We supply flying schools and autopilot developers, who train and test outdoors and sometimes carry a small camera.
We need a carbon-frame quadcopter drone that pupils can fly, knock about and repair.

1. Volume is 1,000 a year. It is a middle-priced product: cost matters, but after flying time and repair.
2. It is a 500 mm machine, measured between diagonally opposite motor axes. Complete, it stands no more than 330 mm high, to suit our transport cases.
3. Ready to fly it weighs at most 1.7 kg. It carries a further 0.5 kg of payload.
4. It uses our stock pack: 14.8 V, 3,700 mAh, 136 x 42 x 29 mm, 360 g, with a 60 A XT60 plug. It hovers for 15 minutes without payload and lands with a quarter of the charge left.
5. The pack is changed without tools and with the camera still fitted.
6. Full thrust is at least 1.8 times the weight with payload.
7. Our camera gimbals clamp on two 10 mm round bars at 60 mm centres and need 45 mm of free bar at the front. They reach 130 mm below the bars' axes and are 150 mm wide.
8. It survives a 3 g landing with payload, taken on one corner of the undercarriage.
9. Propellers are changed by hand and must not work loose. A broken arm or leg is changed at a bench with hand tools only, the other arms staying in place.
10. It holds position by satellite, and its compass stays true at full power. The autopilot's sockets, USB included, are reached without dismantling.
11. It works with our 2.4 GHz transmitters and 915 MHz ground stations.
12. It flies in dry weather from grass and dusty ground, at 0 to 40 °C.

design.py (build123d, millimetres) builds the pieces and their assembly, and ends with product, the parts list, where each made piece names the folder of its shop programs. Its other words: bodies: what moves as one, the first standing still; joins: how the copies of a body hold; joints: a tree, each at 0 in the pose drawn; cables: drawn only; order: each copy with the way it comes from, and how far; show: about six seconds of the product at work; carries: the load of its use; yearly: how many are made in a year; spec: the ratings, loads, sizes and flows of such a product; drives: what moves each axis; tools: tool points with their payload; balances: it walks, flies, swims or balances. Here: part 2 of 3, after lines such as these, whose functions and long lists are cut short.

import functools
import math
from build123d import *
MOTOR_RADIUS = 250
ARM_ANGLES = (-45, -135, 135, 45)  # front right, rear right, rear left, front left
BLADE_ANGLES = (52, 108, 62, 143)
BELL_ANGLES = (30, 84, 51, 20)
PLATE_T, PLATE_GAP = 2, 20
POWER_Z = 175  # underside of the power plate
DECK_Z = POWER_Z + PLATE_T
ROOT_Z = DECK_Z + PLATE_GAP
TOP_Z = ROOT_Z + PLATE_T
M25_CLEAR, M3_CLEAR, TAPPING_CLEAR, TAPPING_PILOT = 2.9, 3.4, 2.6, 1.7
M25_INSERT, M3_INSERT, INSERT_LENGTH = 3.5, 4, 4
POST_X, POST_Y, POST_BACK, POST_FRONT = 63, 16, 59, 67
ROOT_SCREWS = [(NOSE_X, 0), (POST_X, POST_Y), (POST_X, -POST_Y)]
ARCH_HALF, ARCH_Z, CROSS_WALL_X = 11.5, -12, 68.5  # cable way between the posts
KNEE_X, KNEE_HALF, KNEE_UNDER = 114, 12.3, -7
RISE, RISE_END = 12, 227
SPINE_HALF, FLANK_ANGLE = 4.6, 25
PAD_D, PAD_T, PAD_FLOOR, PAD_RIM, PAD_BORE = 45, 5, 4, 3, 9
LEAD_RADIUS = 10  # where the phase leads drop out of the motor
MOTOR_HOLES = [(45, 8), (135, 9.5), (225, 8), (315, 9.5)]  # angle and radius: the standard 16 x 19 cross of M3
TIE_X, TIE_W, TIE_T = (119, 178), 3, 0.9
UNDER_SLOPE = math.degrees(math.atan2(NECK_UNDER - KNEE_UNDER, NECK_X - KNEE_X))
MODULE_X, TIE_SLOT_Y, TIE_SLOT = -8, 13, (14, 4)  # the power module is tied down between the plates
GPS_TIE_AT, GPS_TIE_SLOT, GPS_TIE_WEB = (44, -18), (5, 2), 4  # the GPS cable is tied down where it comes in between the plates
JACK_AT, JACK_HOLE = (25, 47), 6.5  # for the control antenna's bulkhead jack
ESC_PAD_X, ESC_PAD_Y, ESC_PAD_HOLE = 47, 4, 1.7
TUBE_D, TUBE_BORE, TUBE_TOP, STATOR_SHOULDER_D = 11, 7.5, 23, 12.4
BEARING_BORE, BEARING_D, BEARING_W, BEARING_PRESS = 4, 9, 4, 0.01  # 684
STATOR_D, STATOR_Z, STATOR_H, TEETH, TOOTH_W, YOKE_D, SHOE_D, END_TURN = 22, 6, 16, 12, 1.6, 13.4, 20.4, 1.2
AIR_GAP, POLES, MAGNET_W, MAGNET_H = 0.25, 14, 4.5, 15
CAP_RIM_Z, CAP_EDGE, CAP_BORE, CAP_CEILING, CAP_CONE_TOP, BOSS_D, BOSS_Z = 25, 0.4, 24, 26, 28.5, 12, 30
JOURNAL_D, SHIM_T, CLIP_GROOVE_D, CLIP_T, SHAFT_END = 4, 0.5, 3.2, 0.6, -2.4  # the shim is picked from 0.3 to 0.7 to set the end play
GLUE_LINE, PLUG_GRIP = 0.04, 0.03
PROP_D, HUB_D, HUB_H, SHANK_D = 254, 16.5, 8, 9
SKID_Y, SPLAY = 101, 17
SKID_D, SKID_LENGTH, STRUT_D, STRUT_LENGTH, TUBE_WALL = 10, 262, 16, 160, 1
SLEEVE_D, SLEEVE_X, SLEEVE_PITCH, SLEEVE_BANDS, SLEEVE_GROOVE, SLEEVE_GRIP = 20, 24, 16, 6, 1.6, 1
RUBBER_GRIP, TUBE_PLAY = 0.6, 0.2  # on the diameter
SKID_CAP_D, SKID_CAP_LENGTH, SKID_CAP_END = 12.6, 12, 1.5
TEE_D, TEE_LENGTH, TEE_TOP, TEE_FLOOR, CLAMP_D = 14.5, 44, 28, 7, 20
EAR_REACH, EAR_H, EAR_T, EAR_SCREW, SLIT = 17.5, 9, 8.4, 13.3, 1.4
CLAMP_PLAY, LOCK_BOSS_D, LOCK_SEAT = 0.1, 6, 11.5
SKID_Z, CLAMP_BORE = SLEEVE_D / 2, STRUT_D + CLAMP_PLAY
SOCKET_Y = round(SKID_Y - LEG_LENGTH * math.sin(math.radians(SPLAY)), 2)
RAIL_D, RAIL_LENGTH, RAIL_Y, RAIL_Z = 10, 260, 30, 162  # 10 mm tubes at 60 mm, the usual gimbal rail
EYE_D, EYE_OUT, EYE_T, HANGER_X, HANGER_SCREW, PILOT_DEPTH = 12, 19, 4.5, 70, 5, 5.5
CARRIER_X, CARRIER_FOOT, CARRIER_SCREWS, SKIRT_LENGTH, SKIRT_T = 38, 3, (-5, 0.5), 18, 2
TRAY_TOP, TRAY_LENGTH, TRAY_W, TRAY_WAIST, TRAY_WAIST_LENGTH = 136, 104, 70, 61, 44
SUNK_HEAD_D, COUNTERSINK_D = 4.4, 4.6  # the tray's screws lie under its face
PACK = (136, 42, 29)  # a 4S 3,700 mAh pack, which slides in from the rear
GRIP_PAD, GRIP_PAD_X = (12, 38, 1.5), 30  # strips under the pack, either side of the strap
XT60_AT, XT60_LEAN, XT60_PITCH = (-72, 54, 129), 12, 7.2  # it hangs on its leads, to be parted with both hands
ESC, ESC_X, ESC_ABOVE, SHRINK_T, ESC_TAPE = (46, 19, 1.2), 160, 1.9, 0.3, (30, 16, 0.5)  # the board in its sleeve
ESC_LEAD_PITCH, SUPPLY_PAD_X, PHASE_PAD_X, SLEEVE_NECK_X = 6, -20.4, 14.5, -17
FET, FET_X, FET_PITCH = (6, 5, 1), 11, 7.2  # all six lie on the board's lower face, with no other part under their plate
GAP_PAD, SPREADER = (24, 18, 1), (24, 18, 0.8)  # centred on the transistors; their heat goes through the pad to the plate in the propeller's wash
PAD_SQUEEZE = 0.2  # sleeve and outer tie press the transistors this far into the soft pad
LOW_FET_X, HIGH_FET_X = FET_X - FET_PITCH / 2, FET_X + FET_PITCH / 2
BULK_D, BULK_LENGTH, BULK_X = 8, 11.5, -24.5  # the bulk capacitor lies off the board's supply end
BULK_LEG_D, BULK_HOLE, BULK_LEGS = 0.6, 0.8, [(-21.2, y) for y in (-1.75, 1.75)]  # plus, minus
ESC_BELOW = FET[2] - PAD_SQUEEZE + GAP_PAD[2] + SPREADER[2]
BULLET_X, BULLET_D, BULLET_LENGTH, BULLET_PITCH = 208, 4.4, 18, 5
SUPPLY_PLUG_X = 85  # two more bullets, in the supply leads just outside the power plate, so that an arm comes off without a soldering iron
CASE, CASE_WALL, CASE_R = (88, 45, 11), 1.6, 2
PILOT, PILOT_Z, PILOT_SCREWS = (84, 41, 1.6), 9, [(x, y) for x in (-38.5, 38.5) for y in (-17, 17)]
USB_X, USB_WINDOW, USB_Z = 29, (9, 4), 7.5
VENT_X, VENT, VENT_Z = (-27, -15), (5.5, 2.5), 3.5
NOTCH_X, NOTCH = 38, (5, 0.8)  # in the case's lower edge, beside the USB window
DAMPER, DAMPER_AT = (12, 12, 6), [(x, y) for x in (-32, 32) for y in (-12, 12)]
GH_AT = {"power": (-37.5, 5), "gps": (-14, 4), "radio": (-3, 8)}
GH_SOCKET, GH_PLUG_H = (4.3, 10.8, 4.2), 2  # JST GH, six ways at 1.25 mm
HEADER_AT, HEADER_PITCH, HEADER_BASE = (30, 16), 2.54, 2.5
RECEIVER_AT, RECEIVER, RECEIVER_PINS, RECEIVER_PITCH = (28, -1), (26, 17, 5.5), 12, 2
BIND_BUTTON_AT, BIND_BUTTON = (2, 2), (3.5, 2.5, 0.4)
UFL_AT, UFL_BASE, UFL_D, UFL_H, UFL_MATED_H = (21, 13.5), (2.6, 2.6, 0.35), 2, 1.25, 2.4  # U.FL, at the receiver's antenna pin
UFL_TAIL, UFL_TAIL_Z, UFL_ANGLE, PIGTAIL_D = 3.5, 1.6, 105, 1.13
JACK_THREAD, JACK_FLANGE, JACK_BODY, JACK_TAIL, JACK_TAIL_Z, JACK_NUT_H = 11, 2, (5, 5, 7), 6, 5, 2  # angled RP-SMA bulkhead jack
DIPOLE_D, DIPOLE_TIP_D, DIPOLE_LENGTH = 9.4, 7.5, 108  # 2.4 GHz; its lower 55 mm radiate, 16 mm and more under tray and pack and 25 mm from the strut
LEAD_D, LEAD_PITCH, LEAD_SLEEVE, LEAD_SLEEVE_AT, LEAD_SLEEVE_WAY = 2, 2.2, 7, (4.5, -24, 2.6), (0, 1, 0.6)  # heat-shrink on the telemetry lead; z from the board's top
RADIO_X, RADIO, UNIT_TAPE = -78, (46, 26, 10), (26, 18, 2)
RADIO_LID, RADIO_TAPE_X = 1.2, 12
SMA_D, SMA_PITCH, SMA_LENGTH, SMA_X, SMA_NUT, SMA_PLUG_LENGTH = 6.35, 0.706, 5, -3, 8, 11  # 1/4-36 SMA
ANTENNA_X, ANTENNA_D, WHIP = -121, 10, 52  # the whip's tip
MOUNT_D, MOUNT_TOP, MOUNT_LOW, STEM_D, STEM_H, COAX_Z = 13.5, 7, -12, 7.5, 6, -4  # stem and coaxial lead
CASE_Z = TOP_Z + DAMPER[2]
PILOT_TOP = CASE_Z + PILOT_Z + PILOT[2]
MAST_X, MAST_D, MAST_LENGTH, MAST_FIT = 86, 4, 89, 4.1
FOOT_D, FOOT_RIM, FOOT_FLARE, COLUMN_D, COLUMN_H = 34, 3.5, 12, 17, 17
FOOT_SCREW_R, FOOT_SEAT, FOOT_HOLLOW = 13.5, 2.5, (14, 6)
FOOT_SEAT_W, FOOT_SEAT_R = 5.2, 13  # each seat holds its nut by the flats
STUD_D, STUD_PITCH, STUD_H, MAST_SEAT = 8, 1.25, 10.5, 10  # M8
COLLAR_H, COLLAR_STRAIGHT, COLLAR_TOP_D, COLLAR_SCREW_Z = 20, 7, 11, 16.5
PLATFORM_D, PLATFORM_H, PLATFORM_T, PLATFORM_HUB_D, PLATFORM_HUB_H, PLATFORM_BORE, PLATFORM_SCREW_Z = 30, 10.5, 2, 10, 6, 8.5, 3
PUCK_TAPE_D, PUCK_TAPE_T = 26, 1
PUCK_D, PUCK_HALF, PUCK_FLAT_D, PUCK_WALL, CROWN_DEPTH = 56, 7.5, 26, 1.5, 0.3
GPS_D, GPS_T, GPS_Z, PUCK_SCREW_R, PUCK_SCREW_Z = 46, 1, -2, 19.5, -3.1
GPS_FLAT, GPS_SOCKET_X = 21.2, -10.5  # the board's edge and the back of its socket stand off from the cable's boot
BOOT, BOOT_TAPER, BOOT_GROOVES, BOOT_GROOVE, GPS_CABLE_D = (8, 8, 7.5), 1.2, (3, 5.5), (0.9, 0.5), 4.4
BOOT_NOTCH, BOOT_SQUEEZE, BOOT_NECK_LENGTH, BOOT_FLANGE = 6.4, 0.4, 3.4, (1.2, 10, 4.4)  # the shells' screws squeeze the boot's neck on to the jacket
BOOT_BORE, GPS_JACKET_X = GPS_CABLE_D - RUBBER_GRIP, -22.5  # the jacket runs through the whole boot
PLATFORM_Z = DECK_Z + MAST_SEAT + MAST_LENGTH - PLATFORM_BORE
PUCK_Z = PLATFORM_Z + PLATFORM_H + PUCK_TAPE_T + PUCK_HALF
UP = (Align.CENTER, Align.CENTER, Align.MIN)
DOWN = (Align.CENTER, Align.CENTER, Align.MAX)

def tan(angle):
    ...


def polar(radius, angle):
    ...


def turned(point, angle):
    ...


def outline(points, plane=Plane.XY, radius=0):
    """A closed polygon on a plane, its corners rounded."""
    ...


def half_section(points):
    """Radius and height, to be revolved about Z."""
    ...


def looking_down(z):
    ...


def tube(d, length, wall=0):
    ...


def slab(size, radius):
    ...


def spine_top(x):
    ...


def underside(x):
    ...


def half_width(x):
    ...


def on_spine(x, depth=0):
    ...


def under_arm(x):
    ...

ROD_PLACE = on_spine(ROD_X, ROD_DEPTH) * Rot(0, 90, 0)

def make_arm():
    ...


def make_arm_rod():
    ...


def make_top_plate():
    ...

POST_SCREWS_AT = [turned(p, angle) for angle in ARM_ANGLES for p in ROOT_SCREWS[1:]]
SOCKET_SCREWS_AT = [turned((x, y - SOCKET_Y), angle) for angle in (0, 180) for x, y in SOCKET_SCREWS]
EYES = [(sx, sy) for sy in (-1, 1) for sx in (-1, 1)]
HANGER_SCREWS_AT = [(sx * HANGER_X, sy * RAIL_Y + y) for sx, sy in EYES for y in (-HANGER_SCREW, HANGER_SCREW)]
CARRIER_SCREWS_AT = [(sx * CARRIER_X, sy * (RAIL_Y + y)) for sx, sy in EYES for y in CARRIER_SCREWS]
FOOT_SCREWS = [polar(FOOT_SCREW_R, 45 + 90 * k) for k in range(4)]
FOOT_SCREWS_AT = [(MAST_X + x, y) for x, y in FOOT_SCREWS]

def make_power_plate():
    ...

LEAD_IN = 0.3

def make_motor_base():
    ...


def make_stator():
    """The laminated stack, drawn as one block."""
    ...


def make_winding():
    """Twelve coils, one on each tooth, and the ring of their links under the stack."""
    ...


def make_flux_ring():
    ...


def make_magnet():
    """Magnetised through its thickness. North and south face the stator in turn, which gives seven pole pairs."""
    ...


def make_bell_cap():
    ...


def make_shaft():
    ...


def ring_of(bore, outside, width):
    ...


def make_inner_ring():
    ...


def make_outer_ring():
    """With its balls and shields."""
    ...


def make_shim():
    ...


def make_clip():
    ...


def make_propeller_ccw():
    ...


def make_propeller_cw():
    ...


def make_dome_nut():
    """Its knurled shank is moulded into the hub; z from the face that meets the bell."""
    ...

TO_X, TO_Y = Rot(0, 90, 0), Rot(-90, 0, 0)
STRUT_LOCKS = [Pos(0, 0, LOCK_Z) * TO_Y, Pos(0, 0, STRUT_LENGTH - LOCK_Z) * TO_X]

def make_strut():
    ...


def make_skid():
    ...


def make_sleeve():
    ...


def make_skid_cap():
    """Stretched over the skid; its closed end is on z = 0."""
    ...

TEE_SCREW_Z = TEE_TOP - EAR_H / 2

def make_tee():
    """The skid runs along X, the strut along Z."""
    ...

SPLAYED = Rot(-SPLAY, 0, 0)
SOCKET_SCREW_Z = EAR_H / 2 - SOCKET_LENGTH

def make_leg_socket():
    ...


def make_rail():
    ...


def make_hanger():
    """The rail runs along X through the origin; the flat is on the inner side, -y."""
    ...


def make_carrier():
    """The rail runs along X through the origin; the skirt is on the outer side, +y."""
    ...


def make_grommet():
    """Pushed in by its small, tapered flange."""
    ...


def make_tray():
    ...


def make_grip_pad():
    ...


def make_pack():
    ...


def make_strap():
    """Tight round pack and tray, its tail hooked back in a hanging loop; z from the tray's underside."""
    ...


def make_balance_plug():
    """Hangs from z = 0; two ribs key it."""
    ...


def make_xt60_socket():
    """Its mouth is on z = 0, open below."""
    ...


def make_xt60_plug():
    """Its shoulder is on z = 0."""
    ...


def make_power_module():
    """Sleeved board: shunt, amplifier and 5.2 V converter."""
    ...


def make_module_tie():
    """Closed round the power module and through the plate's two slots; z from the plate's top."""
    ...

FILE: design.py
def make_gps_tie():
    """Drawn tight round the GPS cable and the web between two slots; z from the plate's top."""
    r = GPS_TIE_WEB / 2
    with BuildPart() as tie:
        with BuildSketch(Plane.YZ):
            for more, mode in ((TIE_T, Mode.ADD), (0, Mode.SUBTRACT)):
                with Locations((0, r)):
                    Circle(r + more, mode=mode)
                    Rectangle(2 * (r + more), r + PLATE_T + more, align=(Align.CENTER, Align.MAX), mode=mode)
        extrude(amount=TIE_W / 2, both=True)
        with Locations((0, 0, 2 * r + TIE_T / 2)):
            Box(4.5, 4.5, 3.5, align=UP)
    return tie.part


def make_unit_tape():
    return slab(UNIT_TAPE, 2)


# ================= Speed controller =================
def make_esc_board():
    with BuildPart() as board:
        add(slab(ESC, 1))
        with Locations(*BULK_LEGS):
            Hole(BULK_HOLE / 2)
    return board.part


def make_fet():
    """SON 5 x 6."""
    return slab(FET, 0.2)


def make_gap_pad():
    return slab(GAP_PAD, 2)


def make_spreader():
    return slab(SPREADER, 2)


def make_bulk_capacitor():
    """Its legs are bent up into the board; x and z as on the board."""
    axis_z = ESC[2] + ESC_ABOVE - BULK_D / 2
    with BuildPart() as capacitor:
        with Locations((BULK_X, 0, axis_z)):
            Cylinder(BULK_D / 2, BULK_LENGTH, rotation=(0, -90, 0), align=UP)
        fillet(capacitor.edges().filter_by(GeomType.CIRCLE), 0.5)
        for x, y in BULK_LEGS:
            with BuildLine() as leg:
                FilletPolyline((BULK_X, y, axis_z), (x, y, axis_z), (x, y, ESC[2] + 0.4), radius=0.8)
            with BuildSketch(Plane((BULK_X, y, axis_z), z_dir=(1, 0, 0))):
                Circle(BULK_LEG_D / 2)
            sweep(path=leg.line)
    return capacitor.part


ESC_SLEEVE_H = ESC_ABOVE + ESC[2] + ESC_BELOW + 2 * SHRINK_T


def make_esc_sleeve():
    """Heat-shrink tube, drawn tight on board, heat spreader and capacitor; z from its upper face."""
    swollen = BULK_D + 2 * SHRINK_T
    stations = [(BULK_X - BULK_LENGTH + 1, swollen), (BULK_X, swollen), (SLEEVE_NECK_X, ESC_SLEEVE_H), (ESC[0] / 2 + 1, ESC_SLEEVE_H)]
    with BuildPart() as sleeve:
        for inset, mode in ((0, Mode.ADD), (SHRINK_T, Mode.SUBTRACT)):
            for x, height in stations:
                with BuildSketch(Plane.YZ.offset(x)):
                    with Locations((0, -height / 2)):
                        RectangleRounded(ESC[1] + 2 * (SHRINK_T - inset), height - 2 * inset, 1 + SHRINK_T - inset)
            loft(ruled=True, mode=mode)
    return sleeve.part


def make_esc_tape():
    return slab(ESC_TAPE, 2)


def make_bullet():
    """A mated pair of 3.5 mm bullets in their sleeve."""
    with BuildPart() as bullet:
        r, half = BULLET_D / 2, BULLET_LENGTH / 2
        revolve(half_section([(0, -half), (r - 1, -half), (r, 2.5 - half), (r, half - 2.5), (r - 1, half), (0, half)]), Axis.Z)
    return bullet.part


def cable_tie(x, load_half, load_depth):
    """Closed round the arm at x and what lies under it; z from the spine's top."""
    w, deep = half_width(x), spine_top(x) - underside(x) + 0.05
    side = [(SPINE_HALF, 0), (w, (SPINE_HALF - w) * tan(FLANK_ANGLE)), (w, -deep), (load_half, -deep - load_depth)]
    inside = outline(side + [(-y, z) for y, z in side[::-1]])
    with BuildPart() as tie:
        with BuildSketch(Plane.YZ):
            add(Face(inside.outer_wire().offset_2d(TIE_T)))
            add(inside, mode=Mode.SUBTRACT)
        extrude(amount=TIE_W / 2, both=True)
        with Locations((0, 0, -deep - load_depth - TIE_T / 2)):
            Box(4.5, 4.5, 3.5, align=DOWN)
    return tie.part


def make_lead_tie():
    return cable_tie(TIE_X[0], 7.5, 2.4)


def make_esc_tie():
    return cable_tie(TIE_X[1], ESC[1] / 2 + SHRINK_T, ESC_TAPE[2] + ESC_SLEEVE_H)


# ================= Autopilot and radios =================
CASE_PORTS = [(USB_X, USB_Z, USB_WINDOW), *((x, VENT_Z, VENT) for x in VENT_X)]


def make_case():
    """An open tray: the board is its lid."""
    with BuildPart() as case:
        with BuildSketch(looking_down(CASE[2])):
            RectangleRounded(CASE[0], CASE[1], CASE_R)
        extrude(amount=CASE[2], taper=1)
        with BuildSketch(looking_down(CASE[2])):
            RectangleRounded(CASE[0] - 2 * CASE_WALL, CASE[1] - 2 * CASE_WALL, 0.8)
        extrude(amount=CASE[2] - CASE_WALL, taper=1, mode=Mode.SUBTRACT)
        with Locations(*[(x, y, CASE_WALL) for x, y in PILOT_SCREWS]):
            Cone(2.45, 2.3, PILOT_Z - CASE_WALL, align=UP)
        with Locations(*[(x, y, PILOT_Z) for x, y in PILOT_SCREWS]):
            Cylinder(TAPPING_PILOT / 2, PILOT_DEPTH, align=DOWN, mode=Mode.SUBTRACT)
        with BuildSketch(Plane.XZ.offset(CASE[1] / 2 - CASE_WALL - 0.5)):
            for x, z, size in CASE_PORTS:
                with Locations((x, z)):
                    RectangleRounded(*size, 0.6)
        extrude(amount=CASE_WALL + 1, mode=Mode.SUBTRACT)
        with Locations((NOTCH_X, -CASE[1] / 2, 0)):
            Box(NOTCH[0], 2 * NOTCH[1], 2 * NOTCH[1], mode=Mode.SUBTRACT)
    return case.part


def make_autopilot_board():
    with BuildPart() as board:
        add(slab(PILOT, 1))
        with Locations(*PILOT_SCREWS):
            Hole(TAPPING_CLEAR / 2)
    return board.part


def make_damper():
    return slab(DAMPER, 2)


GH_WALL = 0.6


def make_gh_socket():
    with BuildPart() as socket:
        Box(*GH_SOCKET, align=UP)
        with Locations((0, 0, 1)):
            Box(GH_SOCKET[0] - 2 * GH_WALL, GH_SOCKET[1] - 2 * GH_WALL, GH_SOCKET[2], align=UP, mode=Mode.SUBTRACT)
    return socket.part


def make_gh_plug():
    """z from the board, as it sits in its socket."""
    with BuildPart() as plug:
        with Locations((0, 0, 1)):
            Box(GH_SOCKET[0] - 2 * GH_WALL + PLUG_GRIP, GH_SOCKET[1] - 2 * GH_WALL + PLUG_GRIP, GH_SOCKET[2] + GH_PLUG_H - 1, align=UP)
        with Locations((GH_SOCKET[0] / 2 - GH_WALL, 0, GH_SOCKET[2] + 0.2)):
            Box(2, 4, GH_PLUG_H - 0.4, align=UP)
    return plug.part


HEADER_PIN, SIGNAL_PLUG_H = 0.64, 7


def make_header():
    """Two rows of four: signal and ground for each speed controller."""
    with BuildPart() as header:
        Box(4 * HEADER_PITCH, 2 * HEADER_PITCH, HEADER_BASE, align=UP)
        with GridLocations(HEADER_PITCH, HEADER_PITCH, 4, 2):
            Box(HEADER_PIN, HEADER_PIN, HEADER_BASE + 4.5, align=UP)
    return header.part


def make_signal_plug():
    with BuildPart() as plug:
        Box(HEADER_PITCH - 0.24, 2 * HEADER_PITCH, SIGNAL_PLUG_H, align=UP)
        with GridLocations(0, HEADER_PITCH, 1, 2):
            Box(HEADER_PIN - PLUG_GRIP, HEADER_PIN - PLUG_GRIP, 5, align=UP, mode=Mode.SUBTRACT)
    return plug.part


def make_receiver():
    with BuildPart() as receiver:
        Box(*RECEIVER, align=UP)
        chamfer(receiver.edges().group_by(Axis.Z)[-1], 0.4)
        with GridLocations(RECEIVER_PITCH, RECEIVER[1] + 2, RECEIVER_PINS, 2):
            Box(0.8, 3, 1.2, align=UP)
        with Locations((*BIND_BUTTON_AT, RECEIVER[2])):
            Box(*BIND_BUTTON, align=UP)
    return receiver.part


def make_ufl_socket():
    with BuildPart() as socket:
        Box(*UFL_BASE, align=UP)
        Cylinder(UFL_D / 2, UFL_H, align=UP)
    return socket.part


def make_ufl_plug():
    """z from the board, as it sits on its socket; the lead leaves along +x."""
    with BuildPart() as plug:
        with Locations((0, 0, UFL_BASE[2])):
            Cylinder(UFL_D / 2 + 0.4, UFL_MATED_H - UFL_BASE[2], align=UP)
        with Locations((0, 0, UFL_TAIL_Z)):
            Box(UFL_TAIL, 1.6, 1.4, align=(Align.MIN, Align.CENTER, Align.CENTER))
        Cylinder((UFL_D - PLUG_GRIP) / 2, UFL_H, align=UP, mode=Mode.SUBTRACT)
    return plug.part


def make_jack():
    """z from the face of its flange; the lead leaves along -x."""
    with BuildPart() as jack:
        with BuildSketch():
            RegularPolygon(SMA_NUT / 2, 6, major_radius=False)
        extrude(amount=JACK_FLANGE)
        Box(*JACK_BODY, align=UP)
        with Locations((0, 0, JACK_TAIL_Z)):
            Cylinder(1.3, JACK_TAIL, rotation=(0, -90, 0), align=UP)
        Cylinder(SMA_D / 2, JACK_THREAD, align=DOWN)
        chamfer(jack.edges().sort_by(Axis.Z)[0], LEAD_IN)
    return jack.part


def make_jack_nut():
    """With its toothed washer."""
    with BuildPart() as nut:
        with BuildSketch():
            RegularPolygon(SMA_NUT / 2, 6, major_radius=False)
            Circle(SMA_D / 2, mode=Mode.SUBTRACT)
        extrude(amount=JACK_NUT_H)
    return nut.part


def make_dipole():
    """A sleeve dipole in its whip; it hangs from the mouth of its plug on z = 0."""
    r, tip, bore, floor = DIPOLE_D / 2, DIPOLE_TIP_D / 2, SMA_D / 2, -SMA_LENGTH - 0.5
    with BuildPart() as dipole:
        revolve(half_section([(0, floor), (bore, floor), (bore, 0), (r - LEAD_IN, 0), (r, -LEAD_IN), (r, -DIPOLE_LENGTH / 4), (tip, 2 - DIPOLE_LENGTH), (tip - 1.5, -DIPOLE_LENGTH), (0, -DIPOLE_LENGTH)]), Axis.Z)
    return dipole.part


def make_lead_sleeve():
    """Shrunk on the two bundles of the telemetry lead."""
    with BuildPart() as sleeve:
        with BuildSketch():
            for more, mode in ((2 * SHRINK_T, Mode.ADD), (0, Mode.SUBTRACT)):
                SlotCenterToCenter(LEAD_PITCH, LEAD_D + more, mode=mode)
        extrude(amount=LEAD_SLEEVE / 2, both=True)
    return sleeve.part


SMA_PLACE = Pos(SMA_X, RADIO[1] / 2, RADIO[2] / 2) * TO_Y


def make_radio():
    """A case under a flat lid; the SMA thread points to +y."""
    with BuildPart() as radio:
        Box(*RADIO, align=UP)
        chamfer(radio.edges(), 0.5)
        with BuildSketch(Plane.XY.offset(RADIO[2] - RADIO_LID)):
            Rectangle(RADIO[0], RADIO[1])
            Rectangle(RADIO[0] - 1, RADIO[1] - 1, mode=Mode.SUBTRACT)
        extrude(amount=-0.4, mode=Mode.SUBTRACT)
        add(SMA_PLACE * tube(SMA_D, SMA_LENGTH))
        with Locations((RADIO[0] / 2 - 3, RADIO[1] / 2 - 6, RADIO[2])):
            Cone(2, 1.4, 0.8, align=UP)
    return radio.part


def make_sma_plug():
    """An angled plug; z from its nut's mouth."""
    with BuildPart() as plug:
        with BuildSketch():
            RegularPolygon(SMA_NUT / 2, 6, major_radius=False)
        extrude(amount=SMA_LENGTH + 1)
        Cylinder(3, SMA_PLUG_LENGTH, align=UP)
        Cylinder(SMA_D / 2, SMA_LENGTH + 0.5, align=UP, mode=Mode.SUBTRACT)
    return plug.part


def make_antenna_mount():
    """Glued onto the rail, which runs along X through the origin; the antenna's soft stem is pushed in from below."""
    outer, bore = MOUNT_D / 2, (STEM_D - RUBBER_GRIP) / 2
    with BuildPart() as mount:
        revolve(half_section([(bore + LEAD_IN, MOUNT_LOW), (outer - 1.2, MOUNT_LOW), (outer, MOUNT_LOW + 5), (outer, MOUNT_TOP - 1.5), (outer - 1.5, MOUNT_TOP), (bore, MOUNT_TOP), (bore, MOUNT_LOW + LEAD_IN)]), Axis.Z)
        Cylinder((RAIL_D + TUBE_PLAY) / 2, 2 * MOUNT_D, rotation=(0, 90, 0), mode=Mode.SUBTRACT)
    return mount.part


def make_antenna():
    """Hangs from its shoulder on z = 0."""
    r, stem = ANTENNA_D / 2, STEM_D / 2
    with BuildPart() as antenna:
        revolve(half_section([(0, STEM_H), (stem - 0.6, STEM_H), (stem, STEM_H - 0.6), (stem, 0), (r + 0.3, 0), (r - 1, 2 - WHIP), (r - 2.5, -WHIP), (0, -WHIP)]), Axis.Z)
    return antenna.part


# ================= Mast and GPS =================
def make_mast_rod():
    return tube(MAST_D, MAST_LENGTH)


STUD_RELIEF_D, STUD_RELIEF_W = 6.4, 2


def make_mast_foot():
    column, top, bore = COLUMN_D / 2, COLUMN_H + STUD_H, MAST_FIT / 2
    with BuildPart() as foot:
        revolve(half_section([
            (0, FOOT_HOLLOW[1]), (FOOT_HOLLOW[0] / 2, FOOT_HOLLOW[1]), (FOOT_HOLLOW[0] / 2, 0), (FOOT_D / 2, 0), (FOOT_D / 2, FOOT_RIM), (column, FOOT_FLARE), (column, COLUMN_H - 0.5), (column - 0.5, COLUMN_H),
            (STUD_RELIEF_D / 2, COLUMN_H), (STUD_RELIEF_D / 2, COLUMN_H + STUD_RELIEF_W), (STUD_D / 2, COLUMN_H + STUD_RELIEF_W), (STUD_D / 2, top - 0.8), (STUD_D / 2 - 0.8, top), (bore, top), (bore, MAST_SEAT), (0, MAST_SEAT)]), Axis.Z)
        with BuildSketch(Plane.XY.offset(FOOT_SEAT)):
            with PolarLocations(FOOT_SEAT_R + 3, 4, 45):
                SlotCenterToCenter(6, FOOT_SEAT_W)
        extrude(amount=FOOT_FLARE, mode=Mode.SUBTRACT)
        with Locations(*FOOT_SCREWS):
            Hole(M25_CLEAR / 2)
    return foot.part


COLLAR_THREAD, COLLAR_DRILL = 11.5, 13.5


def make_mast_collar():
    """Screws onto the foot."""
    outer, core = COLUMN_D / 2, 6.8 / 2
    with BuildPart() as collar:
        revolve(half_section([(STUD_D / 2, 0), (outer - 0.5, 0), (outer, 0.5), (outer, COLLAR_STRAIGHT), (COLLAR_TOP_D / 2, COLLAR_H - 0.6), (COLLAR_TOP_D / 2 - 0.7, COLLAR_H), (MAST_FIT / 2, COLLAR_H),
                              (MAST_FIT / 2, COLLAR_DRILL), (core, COLLAR_DRILL), (core, COLLAR_THREAD), (STUD_D / 2, COLLAR_THREAD)]), Axis.Z)
        with Locations((0, 0, COLLAR_SCREW_Z)):
            Cylinder(3 / 2, outer, rotation=(-90, 0, 0), align=UP, mode=Mode.SUBTRACT)
    return collar.part


def make_platform():
    hub, outer = PLATFORM_HUB_D / 2, PLATFORM_D / 2
    with BuildPart() as platform:
        revolve(half_section([(MAST_FIT / 2, 0), (hub - 0.5, 0), (hub, 0.5), (hub, PLATFORM_HUB_H), (outer - 2, PLATFORM_H - PLATFORM_T), (outer, PLATFORM_H - PLATFORM_T), (outer, PLATFORM_H), (0, PLATFORM_H),
                              (0, PLATFORM_BORE), (MAST_FIT / 2, PLATFORM_BORE)]), Axis.Z)
        with Locations((0, 0, PLATFORM_SCREW_Z)):
            Cylinder(3 / 2, hub + 0.5, rotation=(-90, 0, 0), align=UP, mode=Mode.SUBTRACT)
    return platform.part


def make_puck_tape():
    return tube(PUCK_TAPE_D, PUCK_TAPE_T)


PUCK_SCREWS = [polar(PUCK_SCREW_R, 120 * k) for k in range(3)]
LIP_IN, LIP_OUT, LIP_H = 25.1, 26.1, 1


def puck_half(side, inset=0):
    """Half a lens: a flat crown and an elliptical shoulder, above or below z = 0."""
    flat, high = PUCK_FLAT_D / 2, PUCK_HALF - inset
    with BuildPart() as half:
        with BuildSketch(Plane.XZ):
            with Locations((flat, 0)):
                Ellipse(PUCK_D / 2 - flat - inset, high)
            Rectangle(flat, 2 * high, align=(Align.MIN, Align.CENTER))
            Rectangle(PUCK_D, PUCK_D, align=(Align.MIN, Align.MIN if side > 0 else Align.MAX), mode=Mode.INTERSECT)
        revolve(axis=Axis.Z)
    return half.part


def boot_notch():
    with Locations((-PUCK_D / 2, 0, 0)):
        Cylinder(BOOT_NOTCH / 2, 9, rotation=(0, 90, 0), mode=Mode.SUBTRACT)


def make_puck_top():
    with BuildPart() as shell:
        add(puck_half(1))
        add(puck_half(1, PUCK_WALL), mode=Mode.SUBTRACT)
        with Locations((0, 0, PUCK_HALF - CROWN_DEPTH - PUCK_WALL)):
            Cone(PUCK_FLAT_D / 2, PUCK_FLAT_D / 2 + 1, 1, align=UP)  # the wall stays even under the sunk crown
        with Locations(*[(x, y, GPS_Z + GPS_T) for x, y in PUCK_SCREWS]):
            Cone(2.25, 2.4, 6.9, align=UP)
            Cylinder(TAPPING_PILOT / 2, PILOT_DEPTH, align=UP, mode=Mode.SUBTRACT)
        with Locations((0, 0, PUCK_HALF - CROWN_DEPTH)):
            Cone(PUCK_FLAT_D / 2, PUCK_FLAT_D / 2 + 1, 1, align=UP, mode=Mode.SUBTRACT)
        boot_notch()
    return shell.part

def make_puck_bottom():
    with BuildPart() as shell:
        add(puck_half(-1))
        add(puck_half(-1, PUCK_WALL), mode=Mode.SUBTRACT)
        revolve(half_section([(LIP_IN - 0.1, -3.2), (LIP_OUT + 0.9, -0.8), (LIP_OUT + 0.9, 0), (LIP_OUT, 0), (LIP_OUT - 0.05, LIP_H), (LIP_IN + 0.05, LIP_H)]), Axis.Z)
        with Locations(*[(x, y, GPS_Z) for x, y in PUCK_SCREWS]):
            Cone(3.65, 3.5, 4.4, align=DOWN)
        add(puck_half(-1) + puck_half(1), mode=Mode.INTERSECT)
        with Locations(*[(x, y, PUCK_SCREW_Z) for x, y in PUCK_SCREWS]):
            Cone(2.4, 2.3, PUCK_HALF, align=DOWN, mode=Mode.SUBTRACT)
            Cylinder(TAPPING_CLEAR / 2, PUCK_HALF, mode=Mode.SUBTRACT)
        boot_notch()
        with Locations((-PUCK_D / 2, 0, 0)):
            Box(9, BOOT_NOTCH, 2 * LIP_H, align=UP, mode=Mode.SUBTRACT)
    return shell.part


def make_gps_board():
    with BuildPart() as board:
        add(tube(GPS_D, GPS_T))
        split(bisect_by=Plane.YZ.offset(-GPS_FLAT))
        with Locations(*PUCK_SCREWS):
            Hole(TAPPING_CLEAR / 2)
    return board.part


def make_boot():
    """The cable's strain relief: stretched over the jacket, squeezed between the shells and caught by its flange; x from the puck's centre."""
    with BuildPart() as boot:
        for x, shrink in ((-PUCK_D / 2, 0), (-PUCK_D / 2 - BOOT[0], BOOT_TAPER)):
            with BuildSketch(Plane.YZ.offset(x)):
                RectangleRounded(BOOT[1] - shrink, BOOT[2] - shrink, 1.8)
        loft()
        for x in BOOT_GROOVES:
            less = BOOT_TAPER * x / BOOT[0] + 2 * BOOT_GROOVE[1]
            with BuildSketch(Plane.YZ.offset(-PUCK_D / 2 - x)):
                Rectangle(2 * BOOT[1], 2 * BOOT[2])
                RectangleRounded(BOOT[1] - less, BOOT[2] - less, 1.5, mode=Mode.SUBTRACT)
            extrude(amount=BOOT_GROOVE[0] / 2, both=True, mode=Mode.SUBTRACT)
        with BuildSketch(Plane.YZ.offset(-PUCK_D / 2)):
            Circle((BOOT_NOTCH + BOOT_SQUEEZE) / 2)
        extrude(amount=BOOT_NECK_LENGTH + BOOT_FLANGE[0])
        with BuildSketch(Plane.YZ.offset(-PUCK_D / 2 + BOOT_NECK_LENGTH)):
            RectangleRounded(*BOOT_FLANGE[1:], 1)
        extrude(amount=BOOT_FLANGE[0])
        Cylinder(BOOT_BORE / 2, 2 * PUCK_D, rotation=(0, 90, 0), mode=Mode.SUBTRACT)
    return boot.part


# ================= Standard parts =================
def hex_socket(across, z, depth):
    with BuildSketch(Plane.XY.offset(z)) as key:
        RegularPolygon(across / 2, 6, major_radius=False)
    return Solid.extrude(key.sketch.face(), (0, 0, -depth))


def shank(d, length):
    return [(d / 2, 0), (d / 2, 0.12 * d - length), (0.38 * d, -length), (0, -length)]


def make_cap_screw(d, length):
    """ISO 4762."""
    head, key = {2.5: (4.5, 2), 3: (5.5, 2.5)}[d]
    with BuildPart() as screw:
        revolve(half_section([(0, d), (head / 2 - 0.2, d), (head / 2, 0.9 * d), (head / 2, 0), *shank(d, length)]), Axis.Z)
        add(hex_socket(key, d, 0.55 * d), mode=Mode.SUBTRACT)
    return screw.part


def make_button_screw(d, length):
    """ISO 7380."""
    head, high, key = {2.5: (4.7, 1.4, 1.5), 3: (5.7, 1.65, 2)}[d]
    with BuildPart() as screw:
        with BuildSketch(Plane.XZ):
            with BuildLine():
                Polyline((head / 2, 0.15 * high), (head / 2, 0), *shank(d, length), (0, high), (0.4 * d, high))
                ThreePointArc((0.4 * d, high), (0.385 * head, 0.67 * high), (head / 2, 0.15 * high))
            make_face()
        revolve(axis=Axis.Z)
        add(hex_socket(key, high, 0.65 * high), mode=Mode.SUBTRACT)
    return screw.part


TAPPING_D, TAPPING_PITCH, TAPPING_LENGTH = 2.2, 0.8, 6.5


def tapping_screw_with(head):
    """2.2 x 6.5 with a cross recess; head: its half section, from the axis to the shank."""
    with BuildPart() as screw:
        revolve(half_section([*head, (TAPPING_D / 2, -4.74), (0.2, -TAPPING_LENGTH), (0, -TAPPING_LENGTH)]), Axis.Z)
        with Locations(*[Pos(0, 0, head[0][1]) * Rot(0, 0, a) for a in (0, 90)]):
            Box(TAPPING_D, 0.5, 1, align=DOWN, mode=Mode.SUBTRACT)
    return screw.part


def make_tapping_screw():
    """Pan head."""
    return tapping_screw_with([(0, 1.83), (1.4, 1.83), (2.1, 1.06), (2.1, 0), (TAPPING_D / 2, 0)])


SUNK_HEAD_H = (SUNK_HEAD_D - TAPPING_D) / 2


def make_tray_screw():
    """ISO 7050, countersunk."""
    return tapping_screw_with([(0, 0), (SUNK_HEAD_D / 2, 0), (TAPPING_D / 2, -SUNK_HEAD_H)])


SET_SCREW_LENGTH = 3


def make_set_screw():
    with BuildPart() as screw:
        revolve(half_section([(0, 0), *shank(3, SET_SCREW_LENGTH)]), Axis.Z)
        add(hex_socket(1.5, 0, 1.2), mode=Mode.SUBTRACT)
    return screw.part


NUT_HEX_H, NUT_H, WASHER_T = 2, 2.75, 0.5


def make_nut():
    """ISO 10511 M2.5."""
    with BuildPart() as nut:
        with BuildSketch():
            RegularPolygon(5 / 2, 6, major_radius=False)
            Circle(2.5 / 2, mode=Mode.SUBTRACT)
        extrude(amount=NUT_H)
        revolve(half_section([(0, 0), (2.5, 0), (3, 0.4), (3, NUT_HEX_H - 0.4), (2.5, NUT_HEX_H), (2.35, NUT_HEX_H), (2.35, NUT_H - 0.35), (2, NUT_H), (0, NUT_H)]), Axis.Z, mode=Mode.INTERSECT)
    return nut.part


def make_washer():
    """ISO 7089 M3."""
    return ring_of(3.2, 7, WASHER_T)


def make_insert(d):
    with BuildPart() as insert:
        Cylinder((d + 1) / 2, INSERT_LENGTH, align=DOWN)
        Hole(d / 2)
    return insert.part


# ================= Places =================
FLIP = Rot(180, 0, 0)
ARMS = [Pos(0, 0, ROOT_Z) * Rot(0, 0, angle) for angle in ARM_ANGLES]
MOTORS = [arm * Pos(MOTOR_RADIUS, 0, RISE) for arm in ARMS]
BELLS = [Pos(motor.position) * Rot(0, 0, angle) for motor, angle in zip(MOTORS, BELL_ANGLES)]
HUBS = [Pos(motor.position) * Pos(0, 0, BOSS_Z) * Rot(0, 0, angle) for motor, angle in zip(MOTORS, BLADE_ANGLES)]
ESCS = [arm * under_arm(ESC_X) * Pos(0, 0, -ESC_TAPE[2]) for arm in ARMS]
ESC_BOARD_PLACE = Pos(0, 0, -SHRINK_T - ESC_ABOVE - ESC[2])
ESC_FACES = [esc * ESC_BOARD_PLACE * FLIP for esc in ESCS]
BULLETS = [under_arm(BULLET_X) * Pos(0, k * BULLET_PITCH, -BULLET_D / 2) for k in (-1, 0, 1)]
SUPPLY_PLUGS = [Pos(SUPPLY_PLUG_X, side * ESC_PAD_Y, ARCH_Z - BULLET_D / 2) for side in (-1, 1)]  # plus, minus
LEGS = [Rot(0, 0, angle) * Pos(0, -SKID_Y, SKID_Z) * SPLAYED for angle in (0, 180)]
SOCKETS = [Rot(0, 0, angle) * Pos(0, -SOCKET_Y, POWER_Z) for angle in (0, 180)]
SKID_ENDS = [leg * Rot(0, side * 90, 0) for leg in LEGS for side in (1, -1)]
EARS = [*(leg * Pos(x, 0, TEE_SCREW_Z) * Rot(90, 0, 0) for leg in LEGS for x in (-EAR_SCREW, EAR_SCREW)), *(socket * SPLAYED * Pos(0, EAR_SCREW, SOCKET_SCREW_Z) * TO_X for socket in SOCKETS)]
LOCKS = [leg * Pos(0, 0, TEE_FLOOR) * lock * Pos(0, 0, LOCK_SEAT) for leg in LEGS for lock in STRUT_LOCKS]
HANGERS, CARRIERS = ([Pos(sx * x, sy * RAIL_Y, RAIL_Z) * Rot(0, 0, 90 - 90 * sy) for sx, sy in EYES] for x in (HANGER_X, CARRIER_X))
UNIT_Z, PACK_Z = DECK_Z + UNIT_TAPE[2], TRAY_TOP + GRIP_PAD[2]
XT60_PLACE = Pos(XT60_AT) * Rot(0, XT60_LEAN, 0)
BALANCE_AT = (-PACK[0] / 2 - 6, -11, PACK_Z + 12)
SMA_PLUG = Pos(RADIO_X, 0, UNIT_Z) * SMA_PLACE
SIGNAL_PLUGS = [(HEADER_AT[0] + (k - 1.5) * HEADER_PITCH, HEADER_AT[1], PILOT_TOP + HEADER_BASE) for k in range(4)]
ANTENNA_MOUNT = Pos(ANTENNA_X, RAIL_Y, RAIL_Z)
UFL = Pos(*UFL_AT, PILOT_TOP)
UFL_PLUG = UFL * Rot(0, 0, UFL_ANGLE)
JACK = Pos(*JACK_AT, DECK_Z)
LEAD_SLEEVE_PLACE = Pos(0, 0, PILOT_TOP) * Plane(LEAD_SLEEVE_AT, x_dir=(1, 0, 0), z_dir=LEAD_SLEEVE_WAY).location
PUCK = Pos(MAST_X, 0, PUCK_Z)
GPS_SOCKET = PUCK * Pos(GPS_SOCKET_X, 0, GPS_Z + GPS_T + GH_SOCKET[0] / 2) * Rot(0, -90, 0)
SET_SCREWS = [Pos(MAST_X, MAST_D / 2 + SET_SCREW_LENGTH, z) * Rot(-90, 0, 0) for z in (DECK_Z + COLUMN_H + COLLAR_SCREW_Z, PLATFORM_Z + PLATFORM_SCREW_Z)]

if __name__ == "__main__":
    arm, arm_rod, top_plate, power_plate = make_arm(), make_arm_rod(), make_top_plate(), make_power_plate()
    motor_base, stator, winding, flux_ring, magnet, bell_cap = make_motor_base(), make_stator(), make_winding(), make_flux_ring(), make_magnet(), make_bell_cap()
    shaft, inner_ring, outer_ring, shim, clip, dome_nut = make_shaft(), make_inner_ring(), make_outer_ring(), make_shim(), make_clip(), make_dome_nut()
    propeller_ccw, propeller_cw = make_propeller_ccw(), make_propeller_cw()
    strut, skid, sleeve, skid_cap, tee, leg_socket = make_strut(), make_skid(), make_sleeve(), make_skid_cap(), make_tee(), make_leg_socket()
    rail, hanger, carrier, grommet, unit_tape, damper = make_rail(), make_hanger(), make_carrier(), make_grommet(), make_unit_tape(), make_damper()
    esc_board, esc_sleeve, esc_tape, bullet, lead_tie, esc_tie = make_esc_board(), make_esc_sleeve(), make_esc_tape(), make_bullet(), make_lead_tie(), make_esc_tie()
    fet, gap_pad, spreader, bulk_capacitor, grip_pad, tray_screw = make_fet(), make_gap_pad(), make_spreader(), make_bulk_capacitor(), make_grip_pad(), make_tray_screw()
    gh_socket, gh_plug, signal_plug, washer = make_gh_socket(), make_gh_plug(), make_signal_plug(), make_washer()
    plate_screw, foot_screw, clamp_screw, motor_screw = make_button_screw(2.5, 6), make_button_screw(2.5, 8), make_cap_screw(2.5, 12), make_cap_screw(3, 8)
    socket_screw, tapping_screw, set_screw, nut, arm_insert, socket_insert = make_button_screw(3, 6), make_tapping_screw(), make_set_screw(), make_nut(), make_insert(2.5), make_insert(3)
    assembly = Compound(children=[
        Pos(0, 0, POWER_Z) * power_plate,  # Power plate-1
        Pos(0, 0, ROOT_Z) * top_plate,  # Top plate-1
        *[place * arm for place in ARMS],  # Arm
        *[place * ROD_PLACE * arm_rod for place in ARMS],  # Arm rod
        *[place * Pos(p) * arm_insert for place in ARMS for p in ROOT_SCREWS],  # Arm insert
        *[Pos(x, y, DECK_Z) * FLIP * arm_insert for x, y in POST_SCREWS_AT],  # Arm insert
        *[place * Pos(x, y, PLATE_T) * plate_screw for place in ARMS for x, y in ROOT_SCREWS],  # Plate screw
        *[Pos(x, y, POWER_Z) * FLIP * plate_screw for x, y in POST_SCREWS_AT],  # Plate screw
        *[place * motor_base for place in MOTORS],  # Motor base
        *[place * stator for place in MOTORS],  # Stator
        *[place * winding for place in MOTORS],  # Winding
        *[place * Pos(0, 0, z) * outer_ring for place in MOTORS for z in (0, TUBE_TOP - BEARING_W)],  # Bearing outer ring
        *[place * Pos(0, 0, z) * inner_ring for place in MOTORS for z in (0, TUBE_TOP - BEARING_W)],  # Bearing inner ring
        *[place * shaft for place in BELLS[0::2]],  # Shaft RH
        *[place * shaft for place in BELLS[1::2]],  # Shaft LH
        *[place * bell_cap for place in BELLS],  # Bell cap
        *[place * flux_ring for place in BELLS],  # Flux ring
        *[place * Rot(0, 0, k * 360 / POLES) * magnet for place in BELLS for k in range(0, POLES, 2)],  # Magnet N
        *[place * Rot(0, 0, k * 360 / POLES) * magnet for place in BELLS for k in range(1, POLES, 2)],  # Magnet S
        *[place * Pos(0, 0, -SHIM_T) * shim for place in MOTORS],  # Shim
        *[place * Pos(0, 0, -SHIM_T - CLIP_T) * clip for place in MOTORS],  # Shaft clip
        *[place * Pos(*polar(r, a), -PAD_FLOOR - WASHER_T) * washer for place in MOTORS for a, r in MOTOR_HOLES],  # Motor washer
        *[place * Pos(*polar(r, a), -PAD_FLOOR - WASHER_T) * FLIP * motor_screw for place in MOTORS for a, r in MOTOR_HOLES],  # Motor screw
        *[place * Pos(0, 0, HUB_H / 2) * propeller_ccw for place in HUBS[0::2]],  # Propeller CCW
        *[place * Pos(0, 0, HUB_H / 2) * propeller_cw for place in HUBS[1::2]],  # Propeller CW
        *[place * dome_nut for place in HUBS[0::2]],  # Dome nut RH
        *[place * dome_nut for place in HUBS[1::2]],  # Dome nut LH
        *[place * esc_tape for place in ESCS],  # ESC tape
        *[place * esc_sleeve for place in ESCS],  # ESC sleeve
        *[place * ESC_BOARD_PLACE * esc_board for place in ESCS],  # ESC board
        *[place * ESC_BOARD_PLACE * bulk_capacitor for place in ESCS],  # ESC capacitor
        *[place * Pos(x, k * ESC_LEAD_PITCH, 0) * fet for place in ESC_FACES for x in (LOW_FET_X, HIGH_FET_X) for k in (-1, 0, 1)],  # ESC transistor
        *[place * Pos(FET_X, 0, FET[2] - PAD_SQUEEZE) * gap_pad for place in ESC_FACES],  # Thermal pad
        *[place * Pos(FET_X, 0, ESC_BELOW - SPREADER[2]) * spreader for place in ESC_FACES],  # Heat spreader
        *[place * at * TO_X * bullet for place in ARMS for at in BULLETS],  # Bullet connector
        *[place * at * TO_X * bullet for place in ARMS for at in SUPPLY_PLUGS],  # Bullet connector
        *[place * on_spine(TIE_X[0]) * lead_tie for place in ARMS],  # Lead tie
        *[place * on_spine(TIE_X[1]) * esc_tie for place in ARMS],  # ESC tie
        *[place * leg_socket for place in SOCKETS],  # Leg socket
        *[Pos(x, y, POWER_Z) * socket_insert for x, y in SOCKET_SCREWS_AT],  # Socket insert
        *[Pos(x, y, DECK_Z) * socket_screw for x, y in SOCKET_SCREWS_AT],  # Socket screw
        *[place * Pos(0, 0, TEE_FLOOR) * strut for place in LEGS],  # Strut
        *[place * tee for place in LEGS],  # Tee
        *[place * TO_X * Pos(0, 0, -SKID_LENGTH / 2) * skid for place in LEGS],  # Skid
        *[place * Pos(0, 0, SLEEVE_X) * sleeve for place in SKID_ENDS],  # Skid sleeve
        *[place * Pos(0, 0, SKID_LENGTH / 2 + SKID_CAP_END) * FLIP * skid_cap for place in SKID_ENDS],  # Skid cap
        *[place * Pos(0, 0, EAR_T / 2) * clamp_screw for place in EARS],  # Clamp screw
        *[place * Pos(0, 0, -EAR_T / 2) * FLIP * Rot(0, 0, 30) * nut for place in EARS],  # Nut
        *[Pos(-RAIL_LENGTH / 2, side * RAIL_Y, RAIL_Z) * TO_X * rail for side in (-1, 1)],  # Rail
        *[place * hanger for place in HANGERS],  # Hanger
        *[place * carrier for place in CARRIERS],  # Carrier
        *[Pos(place.position) * TO_X * grommet for place in HANGERS + CARRIERS],  # Grommet
        *[Pos(x, y, DECK_Z) * tapping_screw for x, y in HANGER_SCREWS_AT],  # Tapping screw
        *[place * tapping_screw for place in LOCKS],  # Tapping screw
        *[Pos(x, y, TRAY_TOP - PLATE_T + (COUNTERSINK_D - SUNK_HEAD_D) / 2) * FLIP * tray_screw for x, y in CARRIER_SCREWS_AT],  # Tray screw
        Pos(0, 0, TRAY_TOP - PLATE_T) * make_tray(),  # Tray-1
        *[Pos(x, 0, TRAY_TOP) * grip_pad for x in (-GRIP_PAD_X, GRIP_PAD_X)],  # Grip pad
        Pos(0, 0, PACK_Z) * make_pack(),  # Battery-1
        Pos(BALANCE_AT) * Rot(0, 0, 90) * make_balance_plug(),  # Balance plug-1
        Pos(0, 0, TRAY_TOP - PLATE_T) * make_strap(),  # Strap-1
        Pos(MODULE_X, 0, DECK_Z) * unit_tape,  # Unit tape-1
        Pos(RADIO_X - RADIO_TAPE_X, 0, DECK_Z) * Rot(0, 0, 90) * unit_tape,  # Unit tape-2
        Pos(RADIO_X + RADIO_TAPE_X, 0, DECK_Z) * Rot(0, 0, 90) * unit_tape,  # Unit tape-3
        Pos(MODULE_X, 0, UNIT_Z) * make_power_module(),  # Power module-1
        Pos(MODULE_X, 0, DECK_Z) * make_module_tie(),  # Module tie-1
        XT60_PLACE * make_xt60_socket(),  # XT60 socket-1
        XT60_PLACE * make_xt60_plug(),  # XT60 plug-1
        Pos(RADIO_X, 0, UNIT_Z) * make_radio(),  # Telemetry radio-1
        SMA_PLUG * make_sma_plug(),  # SMA plug-1
        ANTENNA_MOUNT * make_antenna_mount(),  # Antenna mount-1
        ANTENNA_MOUNT * Pos(0, 0, MOUNT_LOW) * make_antenna(),  # Antenna-1
        *[Pos(x, y, TOP_Z) * damper for x, y in DAMPER_AT],  # Damping pad
        Pos(0, 0, CASE_Z) * make_case(),  # Autopilot case-1
        Pos(0, 0, CASE_Z + PILOT_Z) * make_autopilot_board(),  # Autopilot board-1
        *[Pos(x, y, PILOT_TOP) * tapping_screw for x, y in PILOT_SCREWS],  # Tapping screw
        *[Pos(x, y, PILOT_TOP) * gh_socket for x, y in GH_AT.values()],  # GH socket
        *[Pos(x, y, PILOT_TOP) * gh_plug for x, y in GH_AT.values()],  # GH plug
        Pos(*HEADER_AT, PILOT_TOP) * make_header(),  # Motor header-1
        *[Pos(p) * signal_plug for p in SIGNAL_PLUGS],  # Signal plug
        Pos(*RECEIVER_AT, PILOT_TOP) * make_receiver(),  # Receiver-1
        UFL * make_ufl_socket(),  # UFL socket-1
        UFL_PLUG * make_ufl_plug(),  # UFL plug-1
        JACK * make_jack(),  # Antenna jack-1
        JACK * Pos(0, 0, -PLATE_T - JACK_NUT_H) * make_jack_nut(),  # Jack nut-1
        JACK * Pos(0, 0, SMA_LENGTH - JACK_THREAD) * make_dipole(),  # Control antenna-1
        LEAD_SLEEVE_PLACE * make_lead_sleeve(),  # Lead sleeve-1
        Pos(MAST_X, 0, DECK_Z) * make_mast_foot(),  # Mast foot-1
        *[Pos(x, y, POWER_Z) * FLIP * foot_screw for x, y in FOOT_SCREWS_AT],  # Foot screw
        *[Pos(x, y, DECK_Z + FOOT_SEAT) * Rot(0, 0, 45 + 90 * k) * nut for k, (x, y) in enumerate(FOOT_SCREWS_AT)],  # Nut
        Pos(MAST_X, 0, DECK_Z + COLUMN_H) * make_mast_collar(),  # Mast collar-1
        Pos(MAST_X, 0, DECK_Z + MAST_SEAT) * make_mast_rod(),  # Mast rod-1
        Pos(MAST_X, 0, PLATFORM_Z) * make_platform(),  # Mast platform-1
        *[place * set_screw for place in SET_SCREWS],  # Set screw
        Pos(MAST_X, 0, PLATFORM_Z + PLATFORM_H) * make_puck_tape(),  # Puck tape-1
        PUCK * make_puck_bottom(),  # Puck bottom-1
        PUCK * make_puck_top(),  # Puck top-1
        PUCK * Pos(0, 0, GPS_Z) * make_gps_board(),  # GPS board-1
        GPS_SOCKET * gh_socket,  # GPS socket-1
        GPS_SOCKET * gh_plug,  # GH plug-4
        PUCK * make_boot(),  # Cable boot-1
        Pos(*GPS_TIE_AT, DECK_Z) * make_gps_tie(),  # GPS tie-1
        *[PUCK * Pos(x, y, PUCK_SCREW_Z) * FLIP * tapping_screw for x, y in PUCK_SCREWS],  # Tapping screw
    ])


# ================= Wiring =================
# Supply rails
#   14.8 V, 11 A in hover, 60 A at full thrust: 4S pack > 12 AWG > XT60 > 12 AWG > power module > power plate > 18 AWG pair to each speed controller (18 A peak)
#     Each of these leads parts at a 40 A bullet under the arm: plus has its socket on the plate's side, minus on the arm's
#     The autopilot holds the pack's current to the plug's 60 A by the module's sensor. A flight pack has no fuse or cut-off; the charger watches its cells by the balance lead
#     Each controller has 330 uF and an 18 V suppressor at its inlet: 1,320 uF in all damp the leads' 0.25 uH, so that plugging in does not overshoot
#   10 V, 45 mA: a regulator on each speed controller, for its gate drivers and its 3.3 V regulator
#   5.2 V, 3 A: power module > six-way lead > autopilot J1 > ideal diode Q1 > resettable 1.1 A fuse F1 to processor and receiver; ahead of F1, a 5 V regulator limited to 0.7 A each to GPS (J2) and telemetry radio (J3)
#   5 V, 0.5 A: USB J6, clamped with its data lines by TVS array U8 > Schottky diode D1, for set-up. It turns Q1 off, so that nothing flows back to the power module, and charges 7 uF; the 47 uF lie on the module's side of Q1
#   3.3 V: regulators on the autopilot (0.5 A), the GPS board (0.1 A) and each speed controller (30 mA)
# Motors 1 to 4: three phases from their 20 A controllers, 20 AWG to the bullets and the sleeved winding ends beyond; each takes signal and ground from header J4. No brakes or encoders: the idle phase is sensed
#   The controllers let the motors coast as they slow, so that no braking torque loosens a propeller; at steady speed their transistors carry the current between pulses
#   Two 3.3 milliohm transistors (hot) conduct at a time: 0.6 W at the rated 9.5 A, 2.1 W at 18 A. The pad passes this at 1.5 K/W; plate and leads lose it to the wash at about 14 K/W
# Sensors: gyroscopes, accelerometers and barometer on the autopilot; GPS and compass by the 4.4 mm cable to J2; pack voltage and current by the six-way lead to J1
# Radio: receiver J5 > 50 ohm track > U.FL socket J7 > 1.13 mm coaxial lead > bulkhead jack > 2.4 GHz dipole under the frame; telemetry radio > SMA > coaxial lead > 915 MHz whip
# Stop: the firmware blocks the four outputs until safety button SW1 is pressed, and cuts them on the receiver's kill channel; only the XT60 isolates
# Signal pairs, the balance lead and six-way leads are drawn as one or two round bundles
AWG_12, AWG_18, AWG_20 = 4.4, 2.3, 1.8  # over silicone insulation
RED, BLACK, YELLOW = "#c0281e rubber", "black rubber", "#d9a514 rubber"


def cable(d, finish, points, place=Pos()):
    """points: a place and the way the cable runs there."""
    return {"d": d, "finish": finish, "through": [["frame", *stop] for stop in stops(points, place)]}


def stops(points, place):
    way = Location((0, 0, 0), place.orientation)
    return [[[round(v, 2) for v in (place * Pos(p)).position], [round(v, 3) for v in (way * Pos(Vector(t).normalized())).position]] for p, t in points]


def at_esc(x, y, depth=SHRINK_T + ESC_ABOVE + ESC[2] + AWG_18 / 2):
    """A lead inside the speed controller's sleeve, on the board's lower face if no depth is given, and its way."""
    return tuple((under_arm(ESC_X) * Pos(x, y, -ESC_TAPE[2] - depth)).position), (1, 0, tan(UNDER_SLOPE))


def arm_way(y, tied_y):
    """From the cable way between the posts to the inner tie."""
    return [((POST_FRONT + 3, y, ARCH_Z - 2), (1, 0, 0)), ((KNEE_X - 20, y, KNEE_UNDER - 6), (1, 0, 0.15)), ((TIE_X[0], tied_y, underside(TIE_X[0]) - 1.25), (1, 0, -0.03))]


def arm_cables(place):
    leads = []
    for side, finish in ((-1, RED), (1, BLACK)):
        y = side * ESC_PAD_Y
        behind_post, _, tied = arm_way(y, side * ESC_LEAD_PITCH)
        plug_in, plug_out = ((SUPPLY_PLUG_X + end * BULLET_LENGTH / 2, y, ARCH_Z - BULLET_D / 2) for end in (-1, 1))
        leads.append(cable(AWG_18, finish, [((ESC_PAD_X, y, 0.3 - PLATE_GAP), (0.8, 0, 1)), behind_post, (plug_in, (1, 0, 0))], place))
        leads.append(cable(AWG_18, finish, [(plug_out, (1, 0, 0)), tied, at_esc(SUPPLY_PAD_X, side * ESC_LEAD_PITCH)], place))
    for k, finish in zip((-1, 0, 1), (RED, YELLOW, BLACK)):
        way = (1, 0, tan(UNDER_SLOPE))
        bullet_in, bullet_out = (tuple((BULLETS[k + 1] * Pos(end * BULLET_LENGTH / 2, 0, 0)).position) for end in (-1, 1))
        on_board = [at_esc(x, k * ESC_LEAD_PITCH, SHRINK_T + ESC_ABOVE - AWG_20 / 2) for x in (PHASE_PAD_X, ESC[0] / 2 + 1)]
        leads.append(cable(AWG_20, BLACK, [*on_board, (bullet_in, way)], place))
        x = MOTOR_RADIUS - LEAD_RADIUS
        leads.append(cable(1.5, finish, [(bullet_out, way), ((x - 7, k * 1.6, RISE - PAD_T - 1.2), (1, 0, 0.3)), ((x, k * 1.55, RISE + 1), (0, 0, 1)), ((x, k * 1.55, RISE + STATOR_Z - END_TURN), (0, 0, 1))], place))
    return leads

def signal_cable(k):
    """From header J4 over the case's far side, down the front left window and between the plates to arm k."""
    x, y, z = SIGNAL_PLUGS[k]
    wx, wy = turned(((47, 4.5), (47, 1.5), (49, -1.5), (51, -4.5))[k], ARM_ANGLES[3])
    lane = DECK_Z + (12, 14.5, 6.5, 10)[k]
    over = [((x, y, z + SIGNAL_PLUG_H), (0, 0.7, 1)), ((x + 1, y + 6, z + SIGNAL_PLUG_H + 2.5), (0.2, 1, -0.1)), (((x + wx) / 2, y + 14, PILOT_TOP + 2), (0.15, 0.35, -1)), ((wx, wy, TOP_Z), (0, 0, -1))]
    across = [[((wx, wy - 11, lane), (0, -1, 0)), ((27, -17, lane), (0, -1, 0))], [((wx - 7, wy - 7, lane), (-1, -1, 0)), ((-12, -12, lane), (-1, -1, 0))], [((wx - 11, wy - 3, lane), (-1, -0.4, 0)), ((-17, 26, lane), (-1, 0, 0))], []][k]
    along = stops([((POST_BACK, 0, ARCH_Z), (1, 0, -0.3)) if k == 3 else ((ESC_PAD_X, 0, ARCH_Z + 1), (1, 0, -0.15)), *arm_way(0, 3.7),
                   at_esc(BULK_X - BULK_LENGTH, 4, 1.1), at_esc(BULK_X + 0.5, 3.9, 1.1), at_esc(5 - ESC[0] / 2, 1, 1.4)], ARMS[k])
    return cable(1.5, (RED, BLACK, RED, BLACK)[k], over + across + along)


def plug_top(name, y=0):
    return GH_AT[name][0], GH_AT[name][1] + y, PILOT_TOP + GH_SOCKET[2] + GH_PLUG_H
